Builders of car-body and sheet-metal welding lines need a six-axis robot arm that arrives ready to bolt down, with a spot welding gun fitted. It replaces people who carry hanging guns around large pressed frames. The buyer is a line integrator who orders the same unit many times a year, bolts it to a shop floor and expects one fitter to change the gun or a hose during a shift.

The unit works among weld spatter, dust and leaking cooling water. The plant supplies the controller, three-phase motor power at 200 V, weld power at 560 V and 1 kHz, and water at 4 bar. The tool face must be ISO 9409-1-125-6-M10, so that other tools fit, and the electrodes must take 16 mm caps to ISO 5821. The price should sit in the middle of the market; cost counts, but a stopped line costs the buyer more.

| Target | Value |
|---|---|
| Yearly volume | 300 |
| Load at the tool face, gun included | 160 kg |
| Reach, swivel axis to wrist centre | at least 2,400 mm |
| Height of wrist centre, 2.0 m out | 0.6 to 2.7 m above floor |
| Swivel | at least ±160° |
| Speed | main axes 85°/s, wrist axes 130°/s |
| Repeatability | ±0.2 mm |
| Force at the caps | 4 kN |
| Weld current | 10 kA |
| Gun opening at the caps | at least 200 mm |
| Clear throat, gun shut | 550 mm deep, 340 mm wide |
| Total mass | at most 1,800 kg |
| Foot on the floor | within 1.0 × 1.0 m |

---

**Reach, height and the stand**

I start with the links. The shoulder stands 312 mm out from the swivel axis. A 1,075 mm lower arm and a forearm 1,250 mm long, offset 250 mm, follow. The lower arm leans forward 80° at most, so the wrist centre gets to 312 + 1,075 × cos 10° + √(1,250² + 250²) = 2,645 mm.

The height band decides the stand. On the floor, with the shoulder at 630 mm, the wrist would top out near 2.26 m when it is 2 m out. An 800 mm pedestal moves the band to about 0.51 to 3.06 m. It is welded from S235: two bent 10 mm shells between plates, with a 900 mm square foot on eight M20 anchors. The top plate is faced after welding, because welding pulls it out of flat.

**Holding the arm up**

A parallelogram would let the elbow motor sit at the shoulder, but its rods reach a dead point and can't give the elbow 270° of travel. I drive the elbow directly and accept about 84 kg of motor and reducer there.

The wrist motors stand behind the elbow. Mounted at the wrist, they would hang at least 1.25 m farther out, and their 36 kg would add 36 × 9.81 × 1.25 = 440 N m at the shoulder. The price is three concentric shafts down the forearm, and wrist axes that turn each other, which the controller must cancel.

At full stretch I estimate 11.6 kN m at the shoulder. The motor gives 37.6 N m × 185 × 0.8 = 5.56 kN m rated. A counterweight for half the load, 0.6 m behind the axis, would weigh nearly a tonne. At full stretch, a 36 kN gas spring has a 160 mm lever and gives 5.7 kN m. Where it pushes on the column, the rear disc is solid.

The spring's lever shrinks as the arm rises. With the lower arm leaning 30° and the forearm level, it is only 47 mm, or 1.7 kN m. The load is then about 8.8 kN m, so the motor holds 7.1. Its 13.9 kN m peak covers that with room to accelerate, but its continuous rating doesn't. From nearly upright backward the spring pushes the same way as a level forearm's load, and I estimate that the sum again comes to about 7 kN m.

**The other axes**

All reducers are bought cycloidal units with preloaded main bearings, which carry the tilting loads.

- Swivel: 4.9 kN m rated, 12.25 peak. It carries only inertia, about 2,800 kg m² at full reach, so it gets to 105°/s in roughly 0.4 s.
- Elbow: about 3.6 kN m needed, 4.9 rated. Its 21 M12 screws hold 21 × 70 kN × 0.15 × 0.098 m = 21.6 kN m by friction, against a 12.25 peak.
- Roll: 980 N m, or 160 kg at 624 mm off its axis.
- Bend: 1,000 N m, or 160 kg at 637 mm, which is 397 mm in front of the tool face, less an allowance for the hand's own weight.
- Flange: 600 N m, or 160 kg at 382 mm off its axis.

The swivel's spur stage comes before its reducer, so its play is divided by 47. With 0.3 mm at the pitch circle that leaves 0.3 / 113.75 / 47 × 2,645 = 0.15 mm at the wrist.

The innermost shaft is 17 mm thick. Held only at its ends, over 1.34 m, it would whirl near 1,150 rpm, and its motor turns at 3,000. Two bushes in the surrounding tube steady it. That tube has its own front bearing, whose outer ring has 1 mm to slide as the aluminium forearm grows.

With a plain stop, a 32 mm dog and a 40 mm lug at 276 mm radius would take about 15° from the full turn. The dog on the column therefore pushes a pivoted lever against one of two lugs, 180° either way. Shoulder and elbow meet rubber buffers 1° past their ranges.

**A gun that reaches deep**

A C-frame gun puts its drive in line with the caps, where the pressed frame needs room. I use a fixed arm and a pivoted one, with the drive at the other end. The caps lie 843 mm from the hinge and the ram 261 mm, so 4 kN at the caps asks 12.9 kN. An air cylinder at 6 bar would need a 165 mm bore, wider than the 160 mm between the side plates. A servo motor on a 3 mm lead roller screw gives 16.8 kN. Six millimetres of spare ram travel move the caps 19 mm, for wear and bending.

The arms are 50 mm 7075 plate. Across a 54 mm lightening hole the stress is about 32 MPa: 2.3 kN m on 72,000 mm³. The fixed arm's lower bolt row is weaker: 3.28 kN m on 46,400 mm³ is 71 MPa, with 4 mm of wall beside one hole. Its fatigue strength has to be worked out before release. Both arms carry weld current, so 3 mm phenolic plates and glass-epoxy bolt sleeves part them from the frame. The sleeves also carry the moment. At the fixed arm, the tighter pattern, each end takes about 12 kN on 20 × 17 mm, or 35 MPa. Their own walls see 12,000 / 197 = 61 MPa of shear, to be checked for fatigue too.

Current flows through a 50 × 10 mm bus bar (20 A/mm² during a pulse) and a laminated shunt. A brass head in each arm keeps cooling water off the aluminium.

**Castings, gears and sheet**

Three hundred a year repays patterns but not dies. The base is sand cast grey iron. Column, lower arm, wrist body and bend housing are ductile iron. The elbow housing and forearm are A356, because they are the bulky pieces beyond the lower arm; the forearm's 160 mm tube with 10 mm walls sees about 20 MPa from the static load (3.3 kN m on 166,000 mm³). The castings generally have 1.5° of draft and 4 mm of stock at machined faces. Spur gears are hobbed from 16MnCr5. Brackets and shields are laser-cut steel, folded where needed.

**Cables, assembly and service**

The harness and seven process lines rise through a sleeve with a 79 mm bore in the swivel. Beyond that they run outside, in clamps, where a fitter can reach them. A retraction unit on the forearm takes up slack.

Assembly goes upward: pedestal, base, swivel reducer, column, shoulder and lower arm, gas spring, elbow, forearm. The wrist is built on a bench and slid in with its long shaft. Gear cover and wrist motors follow, then gun and hoses. The gas spring is pinned in empty and charged afterwards. For a gun change, six screws come out and four pins are drawn by their threads.

**Check against the brief**

- Load, 160 kg: missed for continuous work. Peak torque covers the moves, but the worst posture asks about 28 % more than the shoulder's continuous rating, so before release the shoulder needs a motor rated at least 7,100 / (185 × 0.8) = 48 N m, with an amplifier and a cable to suit, and both this motor and the 7.0 kN m reducer have to be checked at the measured load, because the 7.1 is an estimate. Until then the duty has to be limited and long waits need the brake. The load's centre must also stay within the wrist levers above.
- Reach: met, 2,645 mm. Height band: met, 0.51 to 3.06 m.
- Swivel: met, ±178°; how long the lines stand the twist in the sleeve is to be tested.
- Speed: met by the gearing at 3,000 rpm; the slowest main axes make 97°/s and the slowest wrist axis 147°/s. Lifting the full load that fast is to be tested.
- Repeatability: to be tested.
- Cap force: to be tested. The drive gives it at 77 % of its rating, but the holders are a weak link too: 4,000 N on the 63 mm² ring at the cap's taper is 63 MPa, too much for soft copper, so they are made of chrome copper, CuCr1Zr, bent soft and hardened afterwards.
- Current, 10 kA: heating to be tested.
- Opening: met, 2 × 843 × sin 7.5° = 220 mm.
- Throat: met, about 590 mm deep at 340 mm wide.
- Mass: not shown; 1,530 kg estimated. The castings may bring it to about 1,640 and the stronger shoulder motor adds more, against 1,800; to be weighed.
- Foot: met, 900 mm square.
- Tool face and caps: met by their standard sizes, six M10 on 125 mm and 16 × 20 mm caps.
- Price: not costed.
- Spatter, dust and water: not shown. The gun has shields, but the motors' and connectors' protection class has to be set and tested.
- Gun and hose changes by one fitter: to be timed. Transformer and motor alone weigh 29 kg, so the gun needs a hoist and a lifting point, which isn't in the model yet.
- Life: not shown. The screw's bearing lasts (26 / 12.9)³ = 8 million turns at full force; the buyer's yearly welds are needed.

The model doesn't have the change to the shoulder drive yet: it still has the 37.6 N m motor. A stronger one is longer and draws about 32 × 48 / 37.6 = 41 A, so its room beside the column and its thicker cable's room in the swivel's sleeve have to be worked out with it.

The outside hoses will limit roll and flange to less than their bare ±360°, and the elbow where the forearm goes over the back. Hoses outside are quick to change, but the safe ranges stay open: they must be worked out and set in the controller before release.

design.py (build123d, millimetres) builds the pieces and their assembly, and ends with product, the parts list, where each made piece names the folder of its shop programs. Its other words: bodies: what moves as one, the first standing still; joins: how the copies of a body hold; joints: a tree, each at 0 in the pose drawn; loops: pins that close a linkage; couples: gears, screws, belts and cables; followers: pushed along until they touch; cables: drawn only; order: each copy with the way it comes from, and how far; show: about six seconds of the product at work; stands: false if it is held, hung or bolted down; mounted: what a wall, door or bench holds; pushed: stays until it is moved on; yearly: how many are made in a year; spec: the ratings, loads, sizes and flows of such a product; drives: what moves each axis; tools: tool points with their payload; tolerances: datums, sizes and fits that matter, by piece. Part 1 of 6:

FILE: design.py
"""Six-axis spot welding robot on a pedestal, with dress pack and X-type servo gun."""

from contextlib import contextmanager
from functools import cache
from math import acos, asin, atan2, cos, degrees, hypot, pi, radians, sin, sqrt, tan

from build123d import *


X, Y, Z = Vector(1, 0, 0), Vector(0, 1, 0), Vector(0, 0, 1)

# ---------------------------------------------------------------- skeleton
PEDESTAL_H = 800
SHOULDER_OUT, SHOULDER_UP = 312, 630
ARM_LENGTH, ELBOW_OFFSET, FOREARM_LENGTH, FLANGE_OUT = 1075, 250, 1250, 240
SHOULDER_RANGE = (-80, 65)  # the lower arm's lean, back from upright
SWIVEL_RANGE, ELBOW_RANGE, OVERRUN = 178, (-80, 190), 1  # the forearm's rise from square; degrees from a range's end to its buffer
LEAN, DIP, BEND, GUN_OPEN = 45.5, 22, 21, 2.2

BASE = Pos(0, 0, PEDESTAL_H)
ARM = BASE * Pos(SHOULDER_OUT, 0, SHOULDER_UP) * Rot(0, -LEAN, 0)
ELBOW = ARM * Pos(0, 0, ARM_LENGTH) * Rot(0, LEAN + DIP, 0)
WRIST = ELBOW * Pos(FOREARM_LENGTH, 0, ELBOW_OFFSET)
HAND = WRIST * Rot(0, -BEND, 0)

DRAFT, STOCK, LEAD_IN = 1.5, 4, 0.8  # castings: degrees of draft, machining stock; chamfer at seats
PITCH = {3: 0.5, 4: 0.7, 5: 0.8, 6: 1, 8: 1.25, 10: 1.5, 12: 1.75, 16: 2, 20: 2.5, 24: 3}
CLEAR = {3: 3.4, 4: 4.5, 5: 5.5, 6: 6.6, 8: 9, 10: 11, 12: 13.5, 16: 17.5, 20: 22}
HEAD = {3: 5.5, 4: 7, 5: 8.5, 6: 10, 8: 13, 10: 16, 12: 18, 16: 24}  # ISO 4762
KEY = {17: (5, 5), 20: (6, 6), 24: (8, 7), 35: (10, 8), 50: (14, 6)}  # DIN 6885: width, height
KEY_L, SHORT_KEY = {17: 14, 20: 12, 35: 32, 50: 40}, (16, 6)  # lengths of the keys; length and height of the low one in the mitre pinion, DIN 6885-3
PRESS, LIGHT_PRESS = 0.02, 0.01  # what a pressed shaft is over size; the small bearings take less
GEAR_PRESS, GLUE_GAP, SLIDE = 0.04, 0.04, 0.03  # what a pressed gear's bore is under size; a seat for retaining compound, over size; a long shaft, under size
SHORT_SPARE = 1.6  # pitches of drilled hole under a blind thread that has little wall behind it


# ---------------------------------------------------------------- modelling features
FEATURES = []  # what was machined, turned or folded on the piece last built


def record(kind, **sizes):
    FEATURES.append(dict(kind=kind, **sizes))


def point(way, level, u, v):
    """The point (u, v) on the plane across an axis: (y, z) for X, (x, z) for Y, (x, y) for Z."""
    return Vector(level, u, v) if abs(way.X) > 0.5 else Vector(u, level, v) if abs(way.Y) > 0.5 else Vector(u, v, level)


def spots(way, level, places):
    """Locations on that plane, each with its z along way."""
    return [Location(Plane(point(way, level, u, v), x_dir=Y if abs(way.X) > 0.5 else X, z_dir=way)) for u, v in places]


def spot(way, level, place=(0, 0)):
    return spots(way, level, [place])[0]


def polar(radius, angle, centre=(0, 0)):
    return centre[0] + radius * cos(radians(angle)), centre[1] + radius * sin(radians(angle))


def circle_of(pcd, angles, centre=(0, 0)):
    """A bolt circle: given angles, or so many places evenly spaced about the first axis."""
    if isinstance(angles, int):
        angles = [(k + 0.5) * 360 / angles for k in range(angles)]
    return [polar(pcd / 2, a, centre) for a in angles]


def rect(u0, u1, v0, v1, radius=0):
    return [(u0, v0, radius), (u1, v0, radius), (u1, v1, radius), (u0, v1, radius)]


def disc(d, centre=(0, 0)):
    return rect(centre[0] - d / 2, centre[0] + d / 2, centre[1] - d / 2, centre[1] + d / 2, d / 2)


def grid(us, vs):
    return [(u, v) for u in us for v in vs]


def outline(corners):
    """A face in XY through corners (u, v) or (u, v, radius)."""
    arcs = []
    for before, here, after in zip(corners[-1:] + corners[:-1], corners, corners[1:] + corners[:1]):
        p, radius = Vector(*here[:2]), here[2] if len(here) > 2 else 0
        a, b = (Vector(*before[:2]) - p).normalized(), (Vector(*after[:2]) - p).normalized()
        half = acos(max(-1, min(1, a.dot(b)))) / 2
        reach = radius / tan(half)
        arcs.append((p + a * reach, p + (a + b).normalized() * (radius / sin(half) - radius), p + b * reach) if radius else (p, None, p))
    edges = []
    for (start, middle, end), following in zip(arcs, arcs[1:] + arcs[:1]):
        if middle is not None:
            edges.append(Edge.make_three_point_arc(start, middle, end))
        if (following[0] - end).length > 1e-6:
            edges.append(Edge.make_line(end, following[0]))
    return Face(Wire(edges))


def sketch(way, level, corners):
    plane = Plane.YZ.offset(level) if abs(way.X) > 0.5 else Plane.XZ.offset(-level) if abs(way.Y) > 0.5 else Plane.XY.offset(level)
    return plane * (outline(corners) if isinstance(corners, list) else corners)


def prism(way, corners, start, end, draft=0, edge=0):
    """An outline extruded along an axis from one level to another; it narrows by the draft, and its far edge is rounded."""
    along = point(way, 1 if end > start else -1, 0, 0)
    face = sketch(way, start, corners)
    face = face if face.normal_at().dot(along) > 0 else -face
    solid = extrude(face, amount=abs(end - start), dir=face.normal_at(), taper=draft, mode=Mode.PRIVATE).solid()
    return solid.fillet(edge, solid.faces().sort_by(Axis((0, 0, 0), along))[-1].edges()) if edge else solid


def pad(way, corners, start, end, draft=0, edge=0, mode=Mode.ADD):
    add(prism(way, corners, start, end, draft, edge), mode=mode)


def drafted(way, corners, low, parting, high, edge=0, mode=Mode.ADD):
    """A pad with draft to both sides of the parting."""
    add(prism(way, corners, parting, high, DRAFT, edge).fuse(prism(way, corners, parting, low, DRAFT, edge)), mode=mode)


def revolved(way, profile, centre=(0, 0)):
    """A profile of (radius, level) or (radius, level, fillet) turned about an axis."""
    origin, along, across = point(way, 0, *centre), point(way, 1, 0, 0), point(way, 0, 0, -1)
    face = Plane(origin, x_dir=across, z_dir=across.cross(along)) * outline(profile)
    return revolve(face, Axis(origin, along), mode=Mode.PRIVATE).solid()


def spun(way, profile, centre=(0, 0), mode=Mode.ADD):
    add(revolved(way, profile, centre), mode=mode)


def barrel(way, d, start, end, centre=(0, 0), bore=0, edge=0, mode=Mode.ADD):
    spun(way, [(bore / 2, start), (d / 2, start), (d / 2, end, edge), (bore / 2, end)], centre, mode)


def lofted(way, sections, mode=Mode.ADD, ruled=False):
    loft([sketch(way, level, corners) for level, corners in sections], ruled=ruled, mode=mode)


def blend(part, radius):
    """The fillet round what was last added."""
    fillet(part.edges(Select.NEW), radius)


CUTTERS = []


@contextmanager
def machining():
    """The cuts listed inside are taken off the piece together."""
    CUTTERS.append([])
    yield
    add(CUTTERS.pop(), mode=Mode.SUBTRACT)


def remove(*solids):
    if CUTTERS:
        CUTTERS[-1].extend(solids)
    else:
        add(list(solids), mode=Mode.SUBTRACT)


def sink(places, profile):
    """Takes a shape of revolution, given as (radius, depth), out at each place."""
    tool = revolved(Z, [(0, 0), *[(r, -depth) for r, depth in profile], (0, -profile[-1][1])])
    remove(*[place * tool for place in places])


def drill(places, d, depth, through=True, ream=False, tip=0):
    """tip: the depth of the drill's point, where it is drawn."""
    tip = tip or 0.3 * d * (d > 25 and not through)
    sink(places, [(d / 2, 0), (d / 2, depth)] + [(0.01, depth + tip)] * (tip > 0))
    record("drill", places=places, d=d, depth=depth, through=through, ream=ream)


def tap(places, size, depth, through=False, pitch=None, spare=3):
    """spare: pitches of drilled hole under a blind thread."""
    pitch = pitch or PITCH[size]
    core, drilled = round(size - pitch + 0.01, 1), depth if through else depth + spare * pitch
    sink(places, [(size / 2, 0), (size / 2, depth)] + ([] if through else [(core / 2, depth), (core / 2, drilled)]))
    record("tap", places=places, size=size, pitch=pitch, depth=depth, d=core, drilled=drilled, through=through)


def spotface(places, d, depth):
    sink(places, [(d / 2, 0), (d / 2, depth)])
    record("spotface", places=places, d=d, depth=depth)


def seat(place, d, depth, cored=0, fit=True, through=False, deep=False):
    """A bored seat with its lead-in, or a plain round pocket."""
    sink([place], ([(d / 2 + LEAD_IN, 0), (d / 2, LEAD_IN)] if fit else [(d / 2, 0)]) + [(d / 2, depth)])
    record("seat", places=[place], d=d, depth=depth, cored=cored, fit=fit, through=through, deep=deep)


def face(way, level, corners, stock=STOCK, hole=0):
    """Mills the stock off a raised face; hole: what is open in the middle of a round one."""
    remove(prism(way, corners, level, level + (stock + 0.5) * sum(way)))
    record("face", way=way, level=level, face=sketch(way, level, corners), stock=stock, hole=hole)


def pocket(way, level, depth, corners, through=False):
    remove(prism(way, corners, level, level - depth * sum(way)))
    record("pocket", way=way, level=level, corners=corners, depth=depth, through=through)


def back_face(way, level, centre, inner, outer, width=STOCK + 2):
    """The rear face of a flange, where the screw heads bear, or a groove; it is cut from the flange's own end."""
    remove(revolved(way, rect(inner / 2, outer / 2, level, level - width * sum(way)), centre))
    record("back face", places=[spot(way, level, centre)], inner=inner, outer=outer, width=width)


def spigot(place, d, outer, depth):
    """A pilot that is left standing on a flange."""
    remove(place * revolved(Z, [(outer / 2, 0), (outer / 2, -depth), (d / 2, -depth), (d / 2, -LEAD_IN), (d / 2 - LEAD_IN, 0)]))
    record("spigot", places=[place], d=d, outer=outer, depth=depth)


def pin_seats(places, d=8, depth=12, through=False):
    """For mastering: an axis stands at its zero when a pin, or a gauge with two pins, enters the seats of both its links."""
    drill(places, d, depth, through=through, ream=True)


def slit(way, level, width, plunges, saw=125):
    """Saw cuts across an axis. plunges: where the saw's middle stops, and the side that it comes from."""
    remove(*[prism(way, disc(saw, centre), level - width / 2, level + width / 2) for centre, _ in plunges])
    record("slit", way=way, plunges=[(point(way, level, *centre), side) for centre, side in plunges], width=width, saw=saw)


def plate(way, corners, start, end):
    """The outline of a milled piece."""
    pad(way, corners, start, end)
    record("outline", way=way, corners=corners, start=start, end=end)


def break_rim(part, corners, size, way=Z):
    """Chamfers the outline of the plate's face that looks this way."""
    flat = part.faces().sort_by(Axis((0, 0, 0), way))[-1]
    chamfer(flat.outer_wire().edges(), size)
    record("rim", way=way, level=flat.center().Z, corners=corners, size=size, inside=False)


def turned(profile, edge=0.5):
    """A piece turned about Z from its (radius, z) profile, counter-clockwise; square outer corners are chamfered."""
    corners = []
    for before, here, after in zip(profile[-1:] + profile[:-1], profile, profile[1:] + profile[:1]):
        a, b = Vector(*before) - Vector(*here), Vector(*after) - Vector(*here)
        square = here[0] > 0 and abs(a.dot(b)) < 1e-6 and b.cross(a).Z > 0 and min(a.length, b.length) > 2.1 * edge
        corners += [tuple(Vector(*here) + v.normalized() * edge)[:2] for v in (a, b)] if square and edge else [here]
    spun(Z, corners)
    record("turned", profile=corners)


def keyway(bore, start, end, height=0):
    """A hub's keyway, toward +X; height: of a low key."""
    width, height = KEY[bore][0], height or KEY[bore][1]
    reach = bore / 2 + height * 0.4 + 0.3
    pad(Z, rect(0, reach, -width / 2, width / 2), start, end, mode=Mode.SUBTRACT)
    record("keyway", width=width, reach=reach, start=start, end=end)


def slot(shaft, middle, length, width, depth):
    """A round-ended slot along a shaft, toward +X."""
    remove(prism(X, rect(-width / 2, width / 2, middle - length / 2, middle + length / 2, width / 2), shaft / 2 + 1, shaft / 2 - depth))
    record("key seat", places=spots(X, shaft / 2, [(0, middle + side * (length - width) / 2) for side in (-1, 1)]), width=width, depth=depth)


def key_seat(shaft, middle, length=0, height=0):
    slot(shaft, middle, length or KEY_L[shaft], KEY[shaft][0], (height or KEY[shaft][1]) * 0.6)


def bar(way, corners, start, end, bore=0):
    """A length of stock: its section is a disc or a rectangle."""
    pad(way, corners, start, end)
    if bore:
        barrel(way, bore, start, end, mode=Mode.SUBTRACT)
    record("bar", way=way, corners=corners, start=start, end=end, bore=bore)


def teeth(module, count, start, end, backlash=0.15):
    """Cuts involute tooth gaps into a blank; a tooth points along +X."""
    pitch_r, angle = module * count / 2, radians(20)
    base_r, root_r, tip_r = pitch_r * cos(angle), pitch_r - 1.25 * module, pitch_r + module
    involute = lambda a: tan(a) - a
    half = lambda r: degrees((pi * module / 2 - backlash) / 2 / pitch_r + involute(angle) - involute(acos(min(1, base_r / r))))
    low = max(base_r, root_r + 0.3)
    edges = []
    for k in range(count):
        a, b = k * 360 / count, (k + 1) * 360 / count
        rising = [polar(r, a - half(r)) for r in (low, (low + tip_r) / 2, tip_r + 0.1)]
        falling = [polar(r, a + half(r)) for r in (tip_r + 0.1, (low + tip_r) / 2, low)]
        gap = [falling[-1], polar(root_r, a + half(low)), polar(root_r, b - half(low)), polar(low, b - half(low))]
        edges += [Edge.make_three_point_arc(*rising), Edge.make_line(rising[-1], falling[0]), Edge.make_three_point_arc(*falling)]
        edges += [Edge.make_line(p, q) for p, q in zip(gap, gap[1:])]
    pad(Z, Face(Wire.make_circle(tip_r + 2), [Wire(edges)]), start, end, mode=Mode.SUBTRACT)
    record("teeth", module=module, count=count, start=start, end=end, backlash=backlash)


def sheet(corners, thickness, holes=(), bends=(), windows=(), radius=None):
    """A blank cut from sheet, lying on z = 0, and folded. holes: (d, places). bends: (x, angle) across the blank,
    from its middle outward; the part about x = 0 stays flat, and a positive angle folds up."""
    radius = radius or thickness
    k = neutral_layer(thickness, radius)
    blank = outline(corners) if isinstance(corners, list) else corners
    cuts = [Face(Wire.make_circle(d / 2, Plane((u, v, 0)))) for d, places in holes for u, v in places] + [outline(w) for w in windows]
    blank = blank.cut(*cuts).face() if cuts else blank
    strip = lambda a, b: (blank & outline(rect(min(a, b), max(a, b), -3000, 3000))).faces()
    lift = lambda faces, frame: [frame * Solid.extrude(f, Z * thickness) for f in faces]
    solids, edges = [], {}
    for sign in (1, -1):
        frame, mine = Location(), [(x, a, radians(abs(a)) * (radius + k * thickness) / 2) for x, a in bends if x * sign > 0]
        edges[sign] = mine[0][0] - sign * mine[0][2] if mine else sign * 3000
        for n, (x, angle, half) in enumerate(mine):
            start, end = x - sign * half, x + sign * half
            hinge = Axis((start, 0, thickness + radius if angle > 0 else -radius), (0, -sign * (1 if angle > 0 else -1), 0))
            for box in (f.bounding_box() for f in strip(start, end)):
                solids.append(frame * Solid.revolve(sketch(X, start, rect(box.min.Y, box.max.Y, 0, thickness)), abs(angle), hinge))
            frame = frame * Pos(hinge.position) * Rot(0, -sign * angle, 0) * Pos(-hinge.position) * Pos(start - end, 0, 0)
            solids += lift(strip(end, mine[n + 1][0] - sign * mine[n + 1][2] if n + 1 < len(mine) else sign * 3000), frame)
    add(lift(strip(edges[-1], edges[1]), Location()) + solids)
    record("sheet", blank=blank, thickness=thickness, bends=bends, radius=radius, k=k)


def neutral_layer(thickness, radius):
    return 0.38 if radius <= thickness else 0.43


def setback(thickness, radius=None):
    """How far the outer face of a square bend's flange lies beyond the bend line."""
    radius = radius or thickness
    return radius + thickness - pi / 4 * (radius + neutral_layer(thickness, radius) * thickness)


# ---------------------------------------------------------------- drives: catalogue sizes
class Sizes:
    def __init__(self, **sizes):
        self.__dict__.update(sizes)


MAIN_MOTOR = Sizes(square=180, pilot=114.3, pilot_h=3, pcd=200, screw=12, flange=20, shaft=35, shaft_l=70, key_l=50, stator=190, brake=50, encoder=30, tail=124)
WRIST_MOTOR = Sizes(square=130, pilot=110, pilot_h=5, pcd=145, screw=8, flange=12, shaft=24, shaft_l=50, key_l=36, stator=155, brake=50, encoder=35, tail=86)
GUN_MOTOR = Sizes(square=130, pilot=110, pilot_h=5, pcd=145, screw=8, flange=12, shaft=24, shaft_l=40, key_l=28, stator=140, brake=30, encoder=22, tail=96)

# Depths are measured from the carrier's output face: the case's nose, its flange (from, to) and its end, and the carrier's width.
J1_GEAR = Sizes(carrier=340, body=400, od=500, nose=25, flange=(25, 88), end=135, width=135, bore=130, case_pcd=450, case_screw=12, case_holes=list(range(0, 360, 15)), out_pcd=300, out_screw=16, out_holes=[60, 75, 90, 105, 165, 180, *range(240, 301, 15)], ratio=47)
J2_GEAR = Sizes(carrier=290, body=353, od=395, nose=30, flange=(47, 72), end=160, width=165, bore=58, case_pcd=374, case_screw=12, case_holes=24, out_pcd=252, out_screw=12, out_holes=[120 * g + 10 * k for g in range(3) for k in range(-5, 6)], ratio=185)
J3_GEAR = Sizes(carrier=240, body=284, od=325, nose=22, flange=(40, 65), end=133, width=137, bore=58, case_pcd=305, case_screw=12, case_holes=16, out_pcd=196, out_screw=12, out_holes=[120 * g + 15 * k for g in range(3) for k in range(-3, 4)], ratio=185)
J4_GEAR = Sizes(carrier=164, body=196, od=236, nose=10, flange=(28, 50), end=92, width=95, bore=70, case_pcd=217, case_screw=8, case_holes=16, out_pcd=144, out_screw=10, out_holes=12, ratio=37.75)
J5_GEAR = Sizes(carrier=140, body=171, od=208, nose=5, flange=(37, 51), end=51, width=66, bore=24, case_pcd=190, case_screw=8, case_holes=[45 + 90 * g + 11 * k for g in range(4) for k in range(-2, 3)], out_pcd=112, out_screw=10, out_holes=list(range(-130, 131, 20)), ratio=75)
J6_GEAR = Sizes(carrier=118, body=140, od=180, nose=4, flange=(10, 22), end=58, width=60, bore=21, case_pcd=162, case_screw=8, case_holes=8, out_pcd=98, out_screw=8, out_holes=12, ratio=81)
MODULE, MITRE_SEAT = 2.5, 4  # the mitre gears' seats are so much under the reducers' input shafts
J1_TEETH, J4_TEETH, J5_TEETH, J6_TEETH, MITRE_TEETH = (25, 91), (27, 81), (41, 67), 48, (20, 28)  # pinion, wheel; of the small and the big mitres
BEARING_BIG, BEARING_SMALL, BEARING_THIN = (50, 80, 16), (17, 35, 10), (35, 47, 7)  # 6010, 6003 and 61807


def motor_holes(motor, centre=(0, 0), turn=0):
    return circle_of(motor.pcd, [turn + a for a in (45, 135, 225, 315)], centre)


# ---------------------------------------------------------------- base
FOOT_X, FOOT_Y, FOOT_H, FOOT_WAIST, FOOT_RELIEF = 322, 318, 42, 296, 12
BASE_PARTING, DRUM_R, DRUM_H, DRUM_ROOM = 21, 250, 197, 230
SIDE_BOSS_X, SIDE_BOSS_Y, FAR_BOSS_Y, SIDE_BOSS_H = (-12, 176), 320, 284, 163
BOX_X, BOX_Y, BOX_H, BASE_WALL = -555, 222, 238, 12
BASE_BOLTS = grid((285,), (-200, 200)) + grid((-226, -178, 222), (-285, 285))
BASE_EYES = grid((-280, 280), (-277, 277))
SERVICE_SCREWS, SERVICE_WINDOW = grid((14, 152), (42, 136)), (72, 136, 40, 124)
HOOD_SCREWS = grid((-175, 0, 175), (42, 212))
DRUM_PLUG, BASE_FIXTURE = spot(X, 258, (31, 166)), [(-110, -300), (-110, 300), (276, -100)]  # grease plug; holes for the machining fixture
GREASE_WAY, J1_FACE = 6, DRUM_H + J1_GEAR.flange[1]
J1_CASE = circle_of(J1_GEAR.case_pcd, J1_GEAR.case_holes)
FLOOR_Z, SLEEVE_D, SLEEVE_END, SLEEVE_SEAL = 142, 85, 126, (85, 110, 12)  # the floor of the swivel's grease room, and the seal in it
EARTH_BOSS, J1_SEAT, J1_SEAT_Z = spot(Z, FOOT_H + 4, (-62, -298)), (-270, -158), BOX_H + 12
RATING_PLATE, RIVETS = (96, 66, 1), grid((-42, 42), (-27, 27))
BASE_RATING = Pos(-492, -BOX_Y - 3, BASE_PARTING) * Rot(90 - DRAFT, 0, 0) * Pos(0, 134, 0)
# The column's dog pushes the stop lever against one of two lugs, and so stops at 180 degrees either way
DOG_R, DOG_D, DOG_Z = 276, 32, 244
STOP_PIVOT, STOP_Z, STOP_W, STOP_T, STOP_PIN = (-440, 0), BOX_H + 2, 40, 20, 16
STOP_SWING = degrees(asin((DOG_D + STOP_W) / 2 / (-STOP_PIVOT[0] - DOG_R)))
STOP_LUGS = [Pos(*STOP_PIVOT) * Rot(0, 0, side * STOP_SWING) * outline(rect(92, 134, *sorted((side * STOP_W / 2, side * (STOP_W / 2 + 44))), 6)) for side in (1, -1)]
STOP_LUG_Z, STOP_RELIEF = STOP_Z + STOP_T - 2, (26, 1)  # the relief under the screw's head leaves end play on the thickest plate


def plug_port(place, through=0):
    """For a grease plug DIN 908 M12 x 1.5."""
    tap([place], 12, through or 15, through=bool(through), pitch=1.5)


@cache
def base_skin():
    side = [(FOOT_X, -FOOT_Y + 36, 20), (FOOT_X, -142, 15), (FOOT_WAIST, -118, 15), (FOOT_WAIST, 118, 15), (FOOT_X, 142, 15), (FOOT_X, FOOT_Y - 36, 20), (FOOT_X - 36, FOOT_Y, 20), (-FOOT_X + 36, FOOT_Y, 20)]
    foot = side + [(-FOOT_X, FOOT_Y - 36, 20), (-FOOT_X, -FOOT_Y + 36, 20), (-FOOT_X + 36, -FOOT_Y, 20), (FOOT_X - 36, -FOOT_Y, 20)]
    with BuildPart() as part:
        pad(Z, foot, BASE_PARTING, FOOT_H, DRAFT, edge=5)
        pad(Z, foot, BASE_PARTING, -STOCK, DRAFT)
        for relief in (rect(-400, 400, -125, 125), rect(-150, 150, -400, 400)):
            pad(Z, relief, -STOCK, FOOT_RELIEF, 8, mode=Mode.SUBTRACT)
        spun(Z, [(0, 30), (289, 30), (289, FOOT_H - 1), (266, FOOT_H + 5, 22), (257, 130, 300), (DRUM_R, DRUM_H + STOCK), (0, DRUM_H + STOCK)])
        pad(Z, rect(*SIDE_BOSS_X, -SIDE_BOSS_Y - STOCK - 1, FAR_BOSS_Y, 12), BASE_PARTING, SIDE_BOSS_H, DRAFT, edge=10)
        pad(Z, rect(BOX_X - 2 * STOCK, -100, -BOX_Y - 3, BOX_Y + 3, 22), BASE_PARTING, BOX_H, DRAFT, edge=14)
        pad(Z, rect(BOX_X - 2 * STOCK, -300, -BOX_Y - 3, BOX_Y + 3, 22), BASE_PARTING, FOOT_RELIEF, DRAFT)
        spun(Z, [(0, DRUM_H + STOCK), (DRUM_R + 6, DRUM_H + STOCK), (DRUM_R + 8, BOX_H + 1), (0, BOX_H + 1)], mode=Mode.SUBTRACT)
        pad(Z, rect(-700, 400, -400, -SIDE_BOSS_Y), 0, BOX_H, mode=Mode.SUBTRACT)
        pad(Z, rect(-700, BOX_X, -400, 400), 0, BOX_H, mode=Mode.SUBTRACT)
        pad(Z, rect(280, FOOT_WAIST + 5, -22, 22, 3), BASE_PARTING, FOOT_H - 3, DRAFT)
        for lug in STOP_LUGS:
            pad(Z, lug, BOX_H, STOP_LUG_Z, DRAFT)
        pad(Z, disc(44, STOP_PIVOT), BOX_H, STOP_Z + STOCK, DRAFT)
        pad(Z, disc(26, J1_SEAT), BOX_H, J1_SEAT_Z, DRAFT)
        pad(Z, disc(26, tuple(EARTH_BOSS.position)[:2]), FOOT_H - 4, EARTH_BOSS.position.Z + 3, DRAFT)
        x, y, z = DRUM_PLUG.position
        pad(X, [(y - 17, z + 17, 16), (y - 17, z - 16), (y, z - 48, 6), (y + 17, z - 16), (y + 17, z + 17, 16)], DRUM_ROOM - 10, x, edge=2)
        blend(part, 4)
    return part.part


@cache
def base_room():
    """The cable room with the connector box, the cables' rounded mouth, and the grease room under the reducer."""
    neck, under, mouth = J1_GEAR.body / 2 - STOCK, FLOOR_Z - BASE_WALL, SLEEVE_D / 2 - 3.5
    _, y, z = DRUM_PLUG.position
    with BuildPart() as part:
        pad(Z, rect(BOX_X + 22, -125, -BOX_Y + 2 * BASE_WALL - 6, BOX_Y - 2 * BASE_WALL + 6, 14), -50, BOX_H - BASE_WALL, 1, edge=10)
        barrel(Z, 2 * (DRUM_R + 8 + BASE_WALL), -50, BOX_H, mode=Mode.SUBTRACT)
        pad(Z, rect(-600, -FOOT_X, -300, 300), -50, FOOT_RELIEF + BASE_WALL, mode=Mode.SUBTRACT)
        pad(Z, [(STOP_PIVOT[0] - 26, -30, 20), (-350, -100, 20), (-200, -100), (-200, 100), (-350, 100, 20), (STOP_PIVOT[0] - 26, 30, 20)], BOX_H, BOX_H - 2 * BASE_WALL, edge=8, mode=Mode.SUBTRACT)
        pad(X, rect(-182, 182, 58, 196, 14), BOX_X + 40, BOX_X - 20)
        pad(Y, rect(*SERVICE_WINDOW, 14), 40 - SIDE_BOSS_Y, -SIDE_BOSS_Y - 20)
        spun(Z, [(0, -50), (DRUM_ROOM + 14, -50), (DRUM_ROOM + 12, 60, 100), (DRUM_ROOM + 5, under, 12), (74, under, 8), (66, SLEEVE_END - 16, 4), (mouth, SLEEVE_END - 16, 10), (mouth, SLEEVE_END - 3),
                 (SLEEVE_SEAL[1] / 2 - 6, SLEEVE_END - 3, 2), (SLEEVE_SEAL[1] / 2 - 6, FLOOR_Z), (neck, FLOOR_Z, 4), (neck - 2, DRUM_H + 50), (0, DRUM_H + 50)])
        pad(X, rect(y - 11, y + 11, FLOOR_Z + 1, z + 12, 6), neck - 12, neck + 22, edge=4)
        pad(Z, rect(-300, -150, -110, 110, 14), -50, under - 5, 1, edge=12)
        pad(Z, rect(SIDE_BOSS_X[0] + 14, SIDE_BOSS_X[1] - 14, 18 - SIDE_BOSS_Y, -120, 12), -50, under - 4, 1, edge=10)
        pad(Z, rect(SIDE_BOSS_X[0] + 14, SIDE_BOSS_X[1] - 14, 120, FAR_BOSS_Y - 14, 12), -50, under - 4, 1, edge=10)
        for side, wall in ((1, FAR_BOSS_Y - 18), (-1, SIDE_BOSS_Y - 22)):
            pad(Z, [(SIDE_BOSS_X[0] + 18, side * 226, 10), (92, side * 208, 10), (SIDE_BOSS_X[1] - 18, side * 176, 8), (SIDE_BOSS_X[1] - 18, side * wall, 10), (SIDE_BOSS_X[0] + 18, side * wall, 10)], under - 20, SIDE_BOSS_H - 14, edge=6)
    return part.part


def make_base():
    with BuildPart() as part:
        add(base_skin())
        add(base_room(), mode=Mode.SUBTRACT)
        with machining():
            for u, v in grid((-1, 1), (-1, 1)):
                face(-Z, 0, rect(*sorted((u * 146, u * (FOOT_X + 2))), *sorted((v * 121, v * (FOOT_Y + 2)))))
            seat(spot(Z, DRUM_H + STOCK), 2 * DRUM_R + 6, STOCK, cored=J1_GEAR.body - 12, fit=False)
            seat(spot(Z, DRUM_H), J1_GEAR.body + 0.06, 49, cored=J1_GEAR.body - 12)
            seat(spot(Z, FLOOR_Z), *SLEEVE_SEAL[1:], cored=SLEEVE_SEAL[1] - 16)
            spotface([spot(Z, STOP_Z + STOCK, STOP_PIVOT)], 48, STOCK)
            tap([spot(Z, STOP_Z, STOP_PIVOT)], 12, 21)
            pin_seats([spot(Z, J1_SEAT_Z, J1_SEAT)])
            spotface([EARTH_BOSS * Pos(0, 0, 3)], 28, 3)
            tap([EARTH_BOSS], 8, 16)
            drill([BASE_RATING * place for place in spots(Z, 0, RIVETS)], 3, 7, through=False)
            tap(spots(Z, DRUM_H, J1_CASE), J1_GEAR.case_screw, 24)
            spotface(spots(Z, FOOT_H + 1, BASE_BOLTS), 44, 3)
            drill(spots(Z, FOOT_H - 2, BASE_BOLTS), CLEAR[20], FOOT_H - 2)
            spotface(spots(Z, FOOT_H + 1, BASE_EYES), 52, 3)
            tap(spots(Z, FOOT_H - 2, BASE_EYES), 24, FOOT_H - 2, through=True)
            tap(spots(-Y, -SIDE_BOSS_Y, SERVICE_SCREWS), 6, 12)
            tap(spots(-X, BOX_X, HOOD_SCREWS), 6, 12)
            plug_port(DRUM_PLUG)
            drill([DRUM_PLUG], GREASE_WAY, DRUM_PLUG.position.X - J1_GEAR.body / 2 - 16)
            drill(spots(Z, FOOT_H, BASE_FIXTURE), CLEAR[8], FOOT_H - FOOT_RELIEF)
    return part.part


def make_stop_lever():
    with BuildPart() as part:
        sheet([(-STOP_W / 2, -STOP_W / 2, 19), (178, -STOP_W / 2, 6), (178, STOP_W / 2, 6), (-STOP_W / 2, STOP_W / 2, 19)], STOP_T)
        spotface([spot(Z, STOP_T)], *STOP_RELIEF)
        drill([spot(Z, STOP_T)], STOP_PIN + 0.5, STOP_T)
    return part.part


@cache
def make_rating_plate():
    width, height, thickness = RATING_PLATE
    with BuildPart() as part:
        sheet(rect(-width / 2, width / 2, -height / 2, height / 2, 3), thickness, holes=[(3.2, RIVETS)])
    return part.part


# ---------------------------------------------------------------- swivel column
SHOULDER = (SHOULDER_OUT, SHOULDER_UP)
DISC_R, DISC_Z, DISC_TOP, COLUMN_PARTING, BASIN_Z, BASIN_R = 275, 266, 308, 286, 364, 182
BARREL_R, BARREL_Y, J2_MOTOR_Y, COLUMN_TOP = 208, (-40, 92), 104, 843
J2_FACE = BARREL_Y[0] - J2_GEAR.flange[1]
J2_CASE = circle_of(J2_GEAR.case_pcd, J2_GEAR.case_holes, SHOULDER)
J1_MOTOR_ANGLE, J1_MOTOR_Z, PINION_ROOM = 135, 372, 78
J1_MOTOR = polar(MODULE * sum(J1_TEETH) / 2, J1_MOTOR_ANGLE)
J1_BOLTS = circle_of(J1_GEAR.out_pcd, [a for a in J1_GEAR.out_holes if abs(a - J1_MOTOR_ANGLE) > 45])
J1_SUNK_BOLTS, J1_SUNK_Z = circle_of(J1_GEAR.out_pcd, [a for a in J1_GEAR.out_holes if abs(a - J1_MOTOR_ANGLE) <= 45]), BASIN_Z - 10
DRAINS, WEB_HOLES = circle_of(480, [66, 88, 176, 272, 294]), [(-100, 440), (-100, 520), (20, 555)]  # they also take the machining fixture
SLEEVE_SCREWS, J2_SEAT = circle_of(96, [15, 135, 255]), (232, 59)  # the seat: radius and angle
BASIN_PLUG, BARREL_PLUG = spot(Z, BASIN_Z, (60, 60)), spot(Y, J2_MOTOR_Y, (SHOULDER_OUT, SHOULDER_UP - 112))
BALANCER_Y, BALANCER_FOOT, BALANCER_TOP = -250, (-215, 410), (167, 114)  # the top pin is on the lower arm
FORK_GAP, FORK_FACE, PIN_D, PIN_L, CAP_SCREWS = 48, -296, 40, 100, (74, [90, 210, 330])
LEDGE_Y, LEDGE_PADS, LEDGE_SCREWS = -300, (-205, 38), (-22, 0, 22)
FORK_SECTOR = (190, 262)  # here the disc is solid, to carry the gas spring's 36 kN to the hub
STOP_LUG = [(219, 51), (272, 47.5), (272, 59), (219, 67)]  # on the lower arm: radius and angle of its corners
BUMPER_D, BUMPER_H = 50, 25
SWITCH_SCREWS, SWITCH_Y, SWITCH_Z = [(212, -158), (238, -158)], -140, 322
NECK = [(DISC_Z + 22, 70, 272, -168, 168, 100), (332, 150, 352, -140, 150, 88), (400, 168, 432, -92, 128, 66), (470, 162, 488, -50, 106, 44), (545, 140, 498, -34, 88, 24)]
NECK_ROOM = [(280, 192, 246, -70, 70, 20), (335, 190, 336, -92, 118, 55), (400, 188, 414, -46, 110, 50), (432, 188, 440, -28, 100, 40)]


def bumper_seat(corners, turn, centre, along, side, y):
    """Where a buffer stands that the face of a lug meets after this turn: the middle of its foot, the rise of its axis, and its y."""
    inner, outer = [Vector(*polar(r, angle + turn, centre)) for r, angle in corners]
    way = (outer - inner).normalized()
    axis = way.rotate(Axis.Z, 90 * side)
    return tuple(inner + way * along - axis * BUMPER_H)[:2], degrees(atan2(axis.Y, axis.X)), y


def at_bumper(seat, corners):
    """An outline that is given along and across a buffer's axis."""
    return Pos(*seat[0]) * Rot(0, 0, seat[1]) * outline(corners)


def bumper_spot(seat):
    (x, z), rise, y = seat
    return Location(Plane((x, y, z), x_dir=Y, z_dir=(cos(radians(rise)), 0, sin(radians(rise)))))


FRONT_BUMPER = bumper_seat(STOP_LUG[:2], SHOULDER_RANGE[0] - OVERRUN, SHOULDER, 13, 1, -7)
REAR_BUMPER = bumper_seat(STOP_LUG[:1:-1], SHOULDER_RANGE[1] + OVERRUN, SHOULDER, 31, -1, 16)
REAR_BOSS, REAR_BOSS_W = [(0, 30, 6), (-36, 30, 14), (-58, -60, 80), (-24, -180), (0, -180)], 60


@cache
def column_skin():
    with BuildPart() as part:
        spun(Z, [(0, DISC_Z), (DISC_R - 1, DISC_Z), (DISC_R, COLUMN_PARTING), (DISC_R - 1, DISC_TOP, 9), (216, DISC_TOP + 10, 14), (208, 338, 6), (189, 342, 6), (BASIN_R, BASIN_Z, 6), (0, BASIN_Z)])
        lofted(Z, [(z, rect(x0, x1, y0, y1, r)) for z, x0, x1, y0, y1, r in NECK])
        pad(Z, rect(196, 256, -200, SWITCH_Y + 1), SWITCH_Z, 400, mode=Mode.SUBTRACT)
        pad(Y, at_bumper(FRONT_BUMPER, rect(0, 70, -34, 34)), 123, -120, mode=Mode.SUBTRACT)
        spun(Y, [(0, BARREL_Y[0] - STOCK), (BARREL_R, BARREL_Y[0] - STOCK), (BARREL_R, BARREL_Y[1], 12), (142, BARREL_Y[1] + 2, 6), (136, J2_MOTOR_Y + STOCK), (0, J2_MOTOR_Y + STOCK)], SHOULDER)
        web = [(-238, 300), (175, 300), (175, 440), (150, 470), (112, 560), (50, 596, 60), (-128, 676, 50)]
        pad(Y, web, -64, -76, DRAFT, edge=4)
        pad(Y, web, -64, -54, DRAFT, edge=4)
        pad(Y, [(60, 350), (200, 350), (200, 500), (142, 574), (96, 574, 10), (72, 520, 30)], -60, -36, DRAFT, edge=6)
        barrel(Y, 2 * BARREL_R + 8, BARREL_Y[0] - STOCK, -200, SHOULDER, mode=Mode.SUBTRACT)
        ledge = [(-282, -130, 12), (-282, LEDGE_Y + 6, 14), (68, LEDGE_Y + 6, 6), (190, -190, 12), (100, -130, 12)]
        drafted(Z, ledge, DISC_Z + 2, COLUMN_PARTING, DISC_TOP - 4, edge=4)
        for x in LEDGE_PADS:
            drafted(Z, rect(x - 36, x + 36, LEDGE_Y - STOCK, LEDGE_Y + 60, 5), DISC_Z + 4, COLUMN_PARTING, DISC_TOP - 2, edge=3)
        x, z = BALANCER_FOOT
        ear = [(x - 52, DISC_TOP - 10), (x + 80, DISC_TOP - 10), (x + 42, z + 50, 46), (x - 52, z + 50, 46)]
        pad(Y, ear, BALANCER_Y - FORK_GAP / 2, FORK_FACE + 8, edge=4)
        blend(part, 4)
        pad(Y, ear, BALANCER_Y + FORK_GAP / 2, FORK_FACE + PIN_L, edge=4)
        pad(Z, rect(x - 60, x + 104, BALANCER_Y + FORK_GAP / 2 - 8, FORK_FACE + PIN_L + 20, 26), DISC_TOP - 10, DISC_TOP + 16, 16, edge=6)
        buttress = [(FORK_FACE + PIN_L - 8, DISC_TOP - 8), (-66, DISC_TOP - 8), (-66, 470), (-120, 436, 80), (FORK_FACE + PIN_L - 8, z + 22)]
        pad(X, buttress, x + 26, x + 56, edge=4)
        barrel(Y, 92, BALANCER_Y - FORK_GAP / 2 - 2, FORK_FACE - STOCK, BALANCER_FOOT)
        blend(part, 8)
        motor_pad = Pos(*J1_MOTOR) * Rot(0, 0, J1_MOTOR_ANGLE) * outline(rect(-84, 96, -96, 96, 16))
        pad(Z, motor_pad, DISC_TOP - 6, J1_MOTOR_Z + STOCK, DRAFT)
        blend(part, 8)
        pad(Z, [(170, -172, 8), (252, -172, 8), (252, -100, 8), (170, -140, 8)], COLUMN_PARTING, SWITCH_Z, DRAFT)
        pad(Y, [(330, 800), (470, 730), (476, COLUMN_TOP, 26), (330, COLUMN_TOP, 6)], 66, 90, edge=5)  # lifting lug
        blend(part, 4)
        pad(Y, [(262, 800), (380, 800), (346, COLUMN_TOP, 6), (285, COLUMN_TOP, 6)], 70, -26, edge=6)
        pad(Y, at_bumper(FRONT_BUMPER, rect(-50, 0, -36, 36, 6)), FRONT_BUMPER[2] + 40, FRONT_BUMPER[2] - 29, edge=5)
        blend(part, 4)
        add(bumper_spot(FRONT_BUMPER) * revolved(Z, rect(0, BUMPER_D / 2 + 2, 0, 40)), mode=Mode.SUBTRACT)
        pad(Y, at_bumper(REAR_BUMPER, REAR_BOSS), REAR_BUMPER[2] + REAR_BOSS_W / 2, REAR_BUMPER[2] - REAR_BOSS_W / 2, edge=5)
        blend(part, 4)
        pad(Z, rect(0, 200, -40, 60), COLUMN_TOP, COLUMN_TOP + 20, mode=Mode.SUBTRACT)
        pad(Z, [(235, -98, 6), (DOG_R + 8, -98, 6), (DOG_R + 20, 0, 30), (DOG_R + 8, 46, 6), (235, 46, 6)], DISC_Z + 10, DISC_Z - 1, DRAFT)
        pad(Z, disc(DOG_D, (DOG_R, 0)), DISC_Z, DOG_Z, DRAFT, edge=3)
    return part.part


@cache
def column_rooms():
    """Shoulder chamber, hollow neck, gear chamber and the groove under the disc."""
    with BuildPart() as shoulder:
        r = J2_GEAR.body / 2
        spun(Y, [(0, -110), (r - STOCK, -110), (r - STOCK, -12), (r + 2, -8), (r + 2, 62, 10), (120, 72, 10), (50, 80, 5), (50, 170), (0, 170)], SHOULDER)
    with BuildPart() as neck:
        lofted(Z, [(z, rect(*sizes)) for z, *sizes in NECK_ROOM], ruled=True)
        spun(Z, [(180, DISC_Z - 40), (260, DISC_Z - 40), (258, DISC_TOP - 12, 8), (206, DISC_TOP - 2, 6), (196, 328, 5), (176, 330, 6), (180, J1_FACE + 4, 20)])
        pad(Z, Pos(*J1_MOTOR) * Rot(0, 0, J1_MOTOR_ANGLE) * outline(rect(42, 82, -54, 54, 12)), 280, J1_MOTOR_Z - 14, edge=8)
        barrel(Z, PINION_ROOM + 26, DISC_Z - 40, J1_MOTOR_Z, J1_MOTOR, mode=Mode.SUBTRACT)
        pad(Z, [(0, 0), *[polar(500, angle) for angle in FORK_SECTOR]], DISC_Z - 40, J1_MOTOR_Z, mode=Mode.SUBTRACT)
        pad(Y, [(184, 415), (230, 415), (196, 458, 4), (184, 466, 4)], -30, 88)
        pad(Y, [(390, 415), (425, 415), (470, 486, 5), (458, 490, 5)], -8, 84)
    with BuildPart() as gears:
        spun(Z, [(0, DISC_Z - 40), (J1_GEAR.carrier / 2 - STOCK, DISC_Z - 40), (J1_GEAR.carrier / 2 - STOCK, J1_FACE - STOCK), (128, J1_FACE - STOCK), (127, 338, 8), (0, 346)])
        barrel(Z, PINION_ROOM, J1_FACE - 10, J1_MOTOR_Z + 45, J1_MOTOR)
    return shoulder.part, neck.part, gears.part


def make_column():
    with BuildPart() as part:
        add(column_skin())
        add(column_rooms(), mode=Mode.SUBTRACT)
        with machining():
            seat(spot(-Z, DISC_Z), J1_GEAR.carrier + 0.06, J1_FACE - DISC_Z, cored=250)
            face(Z, J1_MOTOR_Z, disc(290, J1_MOTOR))
            spotface(spots(Z, J1_MOTOR_Z, J1_SUNK_BOLTS), 26, J1_MOTOR_Z - J1_SUNK_Z)
            drill(spots(Z, BASIN_Z, J1_BOLTS), CLEAR[16], BASIN_Z - J1_FACE)
            drill(spots(Z, J1_SUNK_Z, J1_SUNK_BOLTS), CLEAR[16], J1_SUNK_Z - J1_FACE)
            drill(spots(Z, DISC_TOP + 10, DRAINS), CLEAR[8], 26)
            drill(spots(-Y, -76, WEB_HOLES), CLEAR[8], 22)
            seat(spot(Z, J1_MOTOR_Z, J1_MOTOR), MAIN_MOTOR.pilot + 0.05, 6, cored=74)
            tap(spots(Z, J1_MOTOR_Z, motor_holes(MAIN_MOTOR, J1_MOTOR, J1_MOTOR_ANGLE)), 12, 22)
            face(-Y, BARREL_Y[0], disc(2 * BARREL_R + 2, SHOULDER), hole=J2_GEAR.body - 12)
            seat(spot(-Y, BARREL_Y[0], SHOULDER), J2_GEAR.body + 0.06, 32, cored=J2_GEAR.body - 12)
            tap(spots(-Y, BARREL_Y[0], J2_CASE), J2_GEAR.case_screw, 24)
            face(Y, J2_MOTOR_Y, disc(280, SHOULDER), hole=96)
            seat(spot(Y, J2_MOTOR_Y, SHOULDER), MAIN_MOTOR.pilot + 0.05, 6, cored=96)
            tap(spots(Y, J2_MOTOR_Y, motor_holes(MAIN_MOTOR, SHOULDER)), 12, 20)
            drill([spot(Y, 90, (448, 815))], 22, 24)
            pin_seats([spot(Y, 90, polar(*J2_SEAT, SHOULDER))], depth=24, through=True)
            pin_seats([spot(Z, DISC_TOP - 4, J1_SEAT)], depth=DISC_TOP - DISC_Z - 6, through=True)
            face(-Y, FORK_FACE, disc(96, BALANCER_FOOT))
            seat(spot(-Y, FORK_FACE, BALANCER_FOOT), PIN_D + 0.03, PIN_L, through=True)
            tap(spots(-Y, FORK_FACE, circle_of(*CAP_SCREWS, BALANCER_FOOT)), 8, 14)
            for x in LEDGE_PADS:
                face(-Y, LEDGE_Y, rect(x - 38, x + 38, DISC_Z, DISC_TOP))
            tap(spots(-Y, LEDGE_Y, [(x + u, COLUMN_PARTING + 2) for x in LEDGE_PADS for u in LEDGE_SCREWS]), 10, 18)
            tap([bumper_spot(FRONT_BUMPER), bumper_spot(REAR_BUMPER)], 10, 16)
            seat(spot(-Z, 338), SLEEVE_D + 0.1, BASIN_Z - 338, fit=False, through=True)
            tap(spots(Z, BASIN_Z, SLEEVE_SCREWS), 5, 10)
            tap(spots(Z, SWITCH_Z, SWITCH_SCREWS), 6, 12)
            plug_port(BASIN_PLUG, 24)
            plug_port(BARREL_PLUG, 33)
    return part.part


# ---------------------------------------------------------------- lower arm
ELBOW_AT = (0, ARM_LENGTH)
HUB_R, HUB_Y, HUB_SEAT = 172, (-174, -88), -156
TOP_R, TOP_Y, TOP_SEAT, J3_FACE = 130, (-366, -228), -277, -245
# Sections of the beam: height, rear, front, outer face, inner face, corner radius
BEAM = [(0, -160, 164, -288, -92, 14), (110, -142, 200, -290, -50, 16), (210, -114, 204, -294, -37, 18), (320, -94, 186, -302, -33, 20), (440, -82, 166, -315, -38, 20),
        (570, -77, 146, -332, -74, 20), (690, -75, 133, -347, -122, 20), (830, -82, 126, -359, -168, 20), (950, -100, 122, -362, -204, 18), (1075, -124, 124, -362, -232, 14)]
BEAM_WALL, BEAM_HOLLOW, ELBOW_RELIEF = 13, (250, 905), 180
WINDOWS = [(34, 826, 70, 70), (32, 668, 76, 140), (44, 452, 84, 110)]  # middle x, z; width, height
EAR_R, HUB_PLUG, DOWEL_PCD = 62, (-8, -56), 120
# In each hub both holes take the machining fixture; then the first takes the diamond pin that clocks the reducer, and a dowel closes the second
HUB_DOWELS, TOP_DOWELS = circle_of(DOWEL_PCD, [0, 180]), circle_of(DOWEL_PCD, [0, 180], ELBOW_AT)
BRACKET_PADS = [(548, -342), (905, -374)]  # height and face of the pads for the dress pack
BRACKET_SCREWS = grid((-8, 62), (-14, 14))
RAIL_R, RAIL_ANGLES, RAIL_SCREWS = (174, 198), (184, 345), circle_of(372, [232, 338])
TOP_PLUG = (HUB_PLUG[0], ARM_LENGTH + HUB_PLUG[1])
ELBOW_LUG, J3_SEAT = [(184, 34), (240, 34), (240, 47), (184, 47)], (0, -192)  # on the elbow housing: radius and angle of the lug's corners
ELBOW_BUMPERS = [bumper_seat(ELBOW_LUG[:2], ELBOW_RANGE[0] - OVERRUN, ELBOW_AT, 28, 1, -212), bumper_seat(ELBOW_LUG[:1:-1], ELBOW_RANGE[1] + OVERRUN, ELBOW_AT, 28, -1, -212)]
BUMPER_BOSS, BUMPER_BOSS_Y = rect(-40, 0, -27, 27, 5), (-34, 27)
PANEL_Z, PANEL_RIM, PANEL_DEPTH = (385, 880), 30, 5  # the sunk field round the windows
ZERO_PLATE, ZERO_SCREWS = Pos(0, -258, ARM_LENGTH) * Rot(0, 66, 0) * Pos(0, 0, TOP_R + 4), grid((-11, 11), (-12,))


def beam_section(z, rear, front, outer, inner, radius, wall=0):
    rear, front, outer, inner, lean = rear + wall, front - wall, outer + wall, inner - wall, tan(radians(DRAFT + 0.3))
    radius = max(radius - wall / 2, 8)
    corners = [(0, outer), (front, outer + lean * front, radius), (front, inner - lean * front, radius), (0, inner), (rear, inner + lean * rear, radius), (rear, outer - lean * rear, radius)]
    return z, corners


def beam_at(z):
    low, high = next((a, b) for a, b in zip(BEAM, BEAM[1:]) if b[0] >= z)
    return [u + (v - u) * (z - low[0]) / (high[0] - low[0]) for u, v in zip(low, high)]

@cache
def arm_skin():
    x, z = BALANCER_TOP
    with BuildPart() as part:
        lofted(Z, [beam_section(*row) for row in BEAM])
        rows = [beam_at(PANEL_Z[0] + (PANEL_Z[1] - PANEL_Z[0]) * k / 4) for k in range(5)]
        lofted(Z, [(level, rect(rear + PANEL_RIM / 2, front - PANEL_RIM, outer - 30, outer + PANEL_DEPTH + 2, 5)) for level, rear, front, outer, _, _ in rows], mode=Mode.SUBTRACT)
        relief = [(-260, 400), (104, 236, 24), (x - EAR_R + 6, z + 10), (280, z + 10), (280, -60), (-260, -60)]
        pad(Y, relief, HUB_Y[0] + 2, -330, mode=Mode.SUBTRACT)
        ear = [(x - EAR_R, z - EAR_R, EAR_R - 1), (x + EAR_R, z - EAR_R, EAR_R - 1), (x + EAR_R, z + 70, 24), (185, 236), (x - EAR_R, 236)]
        pad(Y, ear, HUB_Y[0] + 14, FORK_FACE + 4, edge=8)
        pad(X, [(-150, -10), (-178, -10, 6), (-222, 66, 6), (-222, z), (-150, z)], 150, 184, edge=6)
        slot = [(20, 235), (x + 44, z + 44, 20), (x + 55, z + 18), (x + EAR_R + 30, z + 18), (x + EAR_R + 30, 0), (20, 0)]
        pad(Y, slot, BALANCER_Y - FORK_GAP / 2, BALANCER_Y + FORK_GAP / 2, mode=Mode.SUBTRACT)
        mouth = [(x - 80, FORK_GAP / 2 + 18), (x - 51, FORK_GAP / 2), (x - 51, -FORK_GAP / 2), (x - 80, -FORK_GAP / 2 - 18)]  # room for the neck of the spring's eye
        pad(Z, [(u, BALANCER_Y + v) for u, v in mouth], z + 12, z + 92, mode=Mode.SUBTRACT)
        barrel(Y, 100, BALANCER_Y - FORK_GAP / 2 - 4, FORK_FACE - STOCK, BALANCER_TOP)
        barrel(Y, 2 * BARREL_R + 14, HUB_Y[1] - 2, 50, mode=Mode.SUBTRACT)
        barrel(Y, 2 * HUB_R, HUB_Y[1], HUB_Y[0] - 2, edge=8)
        barrel(Y, 2 * ELBOW_RELIEF, TOP_Y[1] - 2, -100, ELBOW_AT, mode=Mode.SUBTRACT)
        barrel(Y, 2 * TOP_R, TOP_Y[1], TOP_Y[0], ELBOW_AT, edge=8)
        spun(Y, [(0, -190), (149, -190), (146, HUB_SEAT - STOCK, 3), (104, HUB_SEAT - STOCK, 3), (88, HUB_SEAT + 16, 6), (0, HUB_SEAT + 16)], mode=Mode.SUBTRACT)
        spun(Y, [(0, -400), (118, -400), (114, TOP_SEAT - STOCK, 3), (84, TOP_SEAT - STOCK, 3), (78, TOP_SEAT + 6, 4), (0, TOP_SEAT + 6)], ELBOW_AT, mode=Mode.SUBTRACT)
        for gear, level, rim, centre in ((J2_GEAR, J2_FACE, HUB_Y[1], (0, 0)), (J3_GEAR, J3_FACE, TOP_Y[1], ELBOW_AT)):
            r = gear.carrier / 2
            spun(Y, [(0, level - 6), (r - 42, level - 6, 4), (r - 36, level + STOCK, 4), (r - STOCK, level + STOCK, 3), (r - STOCK, rim + 1), (0, rim + 1)], centre, Mode.SUBTRACT)
        pad(Y, [(*polar(*corner), 5) for corner in STOP_LUG], -70, 52, edge=4)
        blend(part, 14)
        for bumper in ELBOW_BUMPERS:
            pad(Y, at_bumper(bumper, rect(0, 60, -34, 34)), bumper[2] - 28, -150, mode=Mode.SUBTRACT)
            pad(Y, at_bumper(bumper, BUMPER_BOSS), *[bumper[2] + y for y in BUMPER_BOSS_Y], edge=4)
        pad(Y, at_bumper(ELBOW_BUMPERS[0], [(-66, -26), (-30, -38, 10), (BUMPER_H - 1, -38, 3), (BUMPER_H - 1, -31, 3), (0, -31), (0, -26)]), ELBOW_BUMPERS[0][2] - 34, ELBOW_BUMPERS[0][2] + 22)  # guard of the front buffer
        add(ZERO_PLATE * prism(Z, rect(-25, 25, -28, 28, 6), -10, 0, 5))
        for u, v in RAIL_SCREWS:
            pad(Y, Pos(u, v) * Rot(0, 0, degrees(atan2(v, u))) * outline([(-26, -34), (9, -14, 6), (9, 14, 6), (-26, 34)]), HUB_Y[1] - 8, HUB_Y[1] - 44, edge=4)
        for height, level in BRACKET_PADS:
            pad(Y, rect(-24, 78, height - 30, height + 30, 10), level + 30, level - STOCK)
            blend(part, 8)
    return part.part


@cache
def arm_room():
    low, high = BEAM_HOLLOW
    rows = [beam_at(low + (high - low) * k / 6) for k in range(7)]
    with BuildPart() as part:
        lofted(Z, [beam_section(*row, wall=BEAM_WALL + 3) for row in rows])
        barrel(Y, 2 * (ELBOW_RELIEF + BEAM_WALL + 3), TOP_Y[1] - 20, -100, ELBOW_AT, mode=Mode.SUBTRACT)
        for x, z, width, height in WINDOWS:
            pad(Y, rect(x - width / 2, x + width / 2, z - height / 2, z + height / 2, width / 2 - 2), beam_at(z)[3] + 60, -420)
        pad(Y, [(-96, 262), (-112, 140, 8), (0, 176, 150), (110, 134, 60), (172, 60, 6), (186, 262)], -158, -104)
        pad(Y, [(-96, 262), (-96, 226, 8), (70, 226, 60), (186, 146, 8), (186, 262)], -158, -56)
        pad(Y, [(118, 262), (118, 128, 12), (172, 72, 12), (186, 262)], -150, -182)
        pad(Y, [(116, 262), (120, 232, 6), (186, 212, 6), (186, 262)], -158, -276)
        pad(Y, [(-70, 890), (104, 890), (106, 990, 6), (10, 935, 120), (-86, 980, 6)], -344, TOP_Y[1] - 20)
        pad(Y, rect(-20, 100, 226, 280), HUB_Y[0] + 3, -283)
    return part.part


def make_lower_arm():
    with BuildPart() as part:
        add(arm_skin())
        add(arm_room(), mode=Mode.SUBTRACT)
        with machining():
            seat(spot(Y, HUB_Y[1]), J2_GEAR.carrier + 0.06, HUB_Y[1] - J2_FACE, cored=206)
            drill(spots(-Y, HUB_SEAT + 16, HUB_DOWELS), 8 - PRESS, J2_FACE - 6 - HUB_SEAT - 16, ream=True)
            hub_bolts = circle_of(J2_GEAR.out_pcd, J2_GEAR.out_holes)
            spotface(spots(-Y, HUB_SEAT - STOCK - 1, hub_bolts), 24, STOCK + 1)
            drill(spots(-Y, HUB_SEAT, hub_bolts), CLEAR[12], J2_FACE - HUB_SEAT)
            spotface([spot(-Y, HUB_SEAT + 15, HUB_PLUG)], 24, 3)
            plug_port(spot(-Y, HUB_SEAT + 18, HUB_PLUG), J2_FACE - 6 - HUB_SEAT - 18)
            seat(spot(Y, TOP_Y[1], ELBOW_AT), J3_GEAR.carrier + 0.06, TOP_Y[1] - J3_FACE, cored=156)
            drill(spots(-Y, TOP_SEAT + 6, TOP_DOWELS), 8 - PRESS, J3_FACE - TOP_SEAT - 12, ream=True)
            plug_port(spot(-Y, TOP_SEAT + 6, TOP_PLUG), J3_FACE - TOP_SEAT - 12)
            top_bolts = circle_of(J3_GEAR.out_pcd, J3_GEAR.out_holes, ELBOW_AT)
            seat(spot(-Y, TOP_SEAT - STOCK - 1, ELBOW_AT), J3_GEAR.out_pcd + 22, STOCK + 1, cored=156, fit=False)
            drill(spots(-Y, TOP_SEAT, top_bolts), CLEAR[12], J3_FACE - TOP_SEAT)
            face(-Y, FORK_FACE, disc(104, BALANCER_TOP))
            seat(spot(-Y, FORK_FACE, BALANCER_TOP), PIN_D + 0.03, PIN_L + 2)
            tap(spots(-Y, FORK_FACE, circle_of(*CAP_SCREWS, BALANCER_TOP)), 8, 14)
            for height, level in BRACKET_PADS:
                face(-Y, level, rect(-26, 80, height - 32, height + 32))
                tap(spots(-Y, level, [(x, height + z) for x, z in BRACKET_SCREWS]), 8, 12)
            tap(spots(Y, HUB_Y[1] - 8, RAIL_SCREWS), 6, 12)
            tap([bumper_spot(bumper) for bumper in ELBOW_BUMPERS], 10, 16)
            tap([ZERO_PLATE * place for place in spots(Z, 0, ZERO_SCREWS)], 5, 9)
            pin_seats([spot(Y, 52, polar(*J2_SEAT)), spot(Y, beam_at(ARM_LENGTH + J3_SEAT[1])[4] + 2, (J3_SEAT[0], ARM_LENGTH + J3_SEAT[1]))])
    return part.part


def make_zero_plate():
    """Its notch shows the elbow's zero by eye."""
    with BuildPart() as part:
        sheet([(-20, -22, 3), (20, -22, 3), (20, 26, 3), (3, 26), (0, 21), (-3, 26), (-20, 26, 3)], 2, holes=[(CLEAR[5], ZERO_SCREWS)])
    return part.part


# ---------------------------------------------------------------- elbow housing and forearm
AXIS = (0, ELBOW_OFFSET)  # the forearm's axis, in (y, z)
ELBOW_R, ELBOW_SEAT, J3_MOTOR_Y = 172, J3_FACE + J3_GEAR.flange[1], 36
MOTOR_RECESS, MOTOR_WALL = MAIN_MOTOR.square / 2 + 4, J3_MOTOR_Y - 32  # the elbow's motor stands in a recess
J3_CASE = circle_of(J3_GEAR.case_pcd, J3_GEAR.case_holes)
CASE_X, CASE_R, COVER_T = (-125, 125), 134, 25
WRIST_CENTRES = MODULE * sum(J4_TEETH) / 2
J4_MOTOR, J5_MOTOR = polar(WRIST_CENTRES, 0, AXIS), polar(WRIST_CENTRES, -90, AXIS)
CASE_OUTLINE = [(-CASE_R, 384, 130), (-CASE_R, 150, 60), (-76, 124, 14), (-76, 32, 24), (70, 32, 24), (70, 140, 20), (120, 176, 20), (208, 176, 24), (208, 324, 24), (130, 324, 20), (80, 384, 60)]
CASE_ROOM = [(-110, 360, 108), (-110, 190, 70), (-60, 156, 12), (-60, 54, 56), (58, 54, 56), (58, 150, 12), (104, 205, 12), (178, 205, 40), (178, 295, 40), (104, 295, 12), (72, 360, 70)]
CASE_SCREWS = [(-119, 250), (-86, 334), (0, 369), (92, 338), (150, 314), (150, 186), (78, 160), (28, 45), (-30, 45), (-92, 158)]
CASE_DOWELS = [(-122, 212), (112, 318)]  # a dowel and a diamond pin set the centres of the roll gears
WALL_X, FLANGE_R, FLANGE_T, SPIGOT_D = (-28, 4), 125, 25, 180
FOREARM_BOLTS = circle_of(220, 16, AXIS)
JUNCTION_X, JUNCTION_SCREWS = 165, [(-108, 66), (64, 66), (-108, -96), (64, -96)]
STRAP_Z, STRAP_Y, STRAP_SCREWS = 400, 25, (35, 90)
SIDE_PAD_Y, SIDE_SCREWS = -140, grid((-45, -8), (204, 252))
ELBOW_PLUG = spot(-X, -155, (-117, 0))


@cache
def elbow_skin():
    with BuildPart() as part:
        pad(X, CASE_OUTLINE, 0, CASE_X[0] - STOCK, 1)
        pad(X, CASE_OUTLINE, 0, 16, 1, edge=10)
        spun(X, [(0, -10), (FLANGE_R + 4, -10), (FLANGE_R + 1, CASE_X[1] + STOCK), (0, CASE_X[1] + STOCK)], AXIS)
        blend(part, 10)
        pad(X, [(-121, 60, 10), (62, 60, 10), (100, 240, 10), (-121, 240, 10)], -6, CASE_X[1] - 8, DRAFT, edge=8)
        spun(Y, [(0, ELBOW_SEAT - STOCK), (ELBOW_R, ELBOW_SEAT - STOCK), (ELBOW_R, -140, 8), (157, -128, 8), (155, -98, 12), (121, -84, 10), (119, J3_MOTOR_Y + STOCK), (0, J3_MOTOR_Y + STOCK)])
        pad(X, rect(-125, 77, -112, 84, 12), -3, JUNCTION_X + STOCK, DRAFT)
        drafted(X, rect(SIDE_PAD_Y - STOCK, -100, 96, 282, 6), -70, 0, 52, edge=5)
        drafted(X, rect(STRAP_Y - 25, STRAP_Y + 25, 340, STRAP_Z + STOCK, 6), -10, 0, 112, edge=4)
        blend(part, 10)
        pad(X, rect(-200, 200, -200, 200), JUNCTION_X + STOCK, JUNCTION_X + 20, mode=Mode.SUBTRACT)
        lug = [(*polar(*corner), 5) for corner in ELBOW_LUG]
        pad(Y, [polar(156, ELBOW_LUG[0][1] - 14), *lug[1:3], polar(156, ELBOW_LUG[3][1] + 14)], ELBOW_SEAT + 2, -136, edge=4)
        pad(Y, lug, -150, -228, edge=4)
        pad(Y, [(J3_SEAT[0] - 24, -160), (J3_SEAT[0] - 12, J3_SEAT[1] - 12, 10), (J3_SEAT[0] + 12, J3_SEAT[1] - 12, 10), (J3_SEAT[0] + 24, -160)], ELBOW_SEAT + 6, -150, edge=3)
        pad(Y, rect(-MOTOR_RECESS, MOTOR_RECESS, -150, MOTOR_RECESS, 12), J3_MOTOR_Y + STOCK, 110, mode=Mode.SUBTRACT)
        pad(Z, rect(-40, 140, -40, 80), STRAP_Z, STRAP_Z + 20, mode=Mode.SUBTRACT)
    return part.part
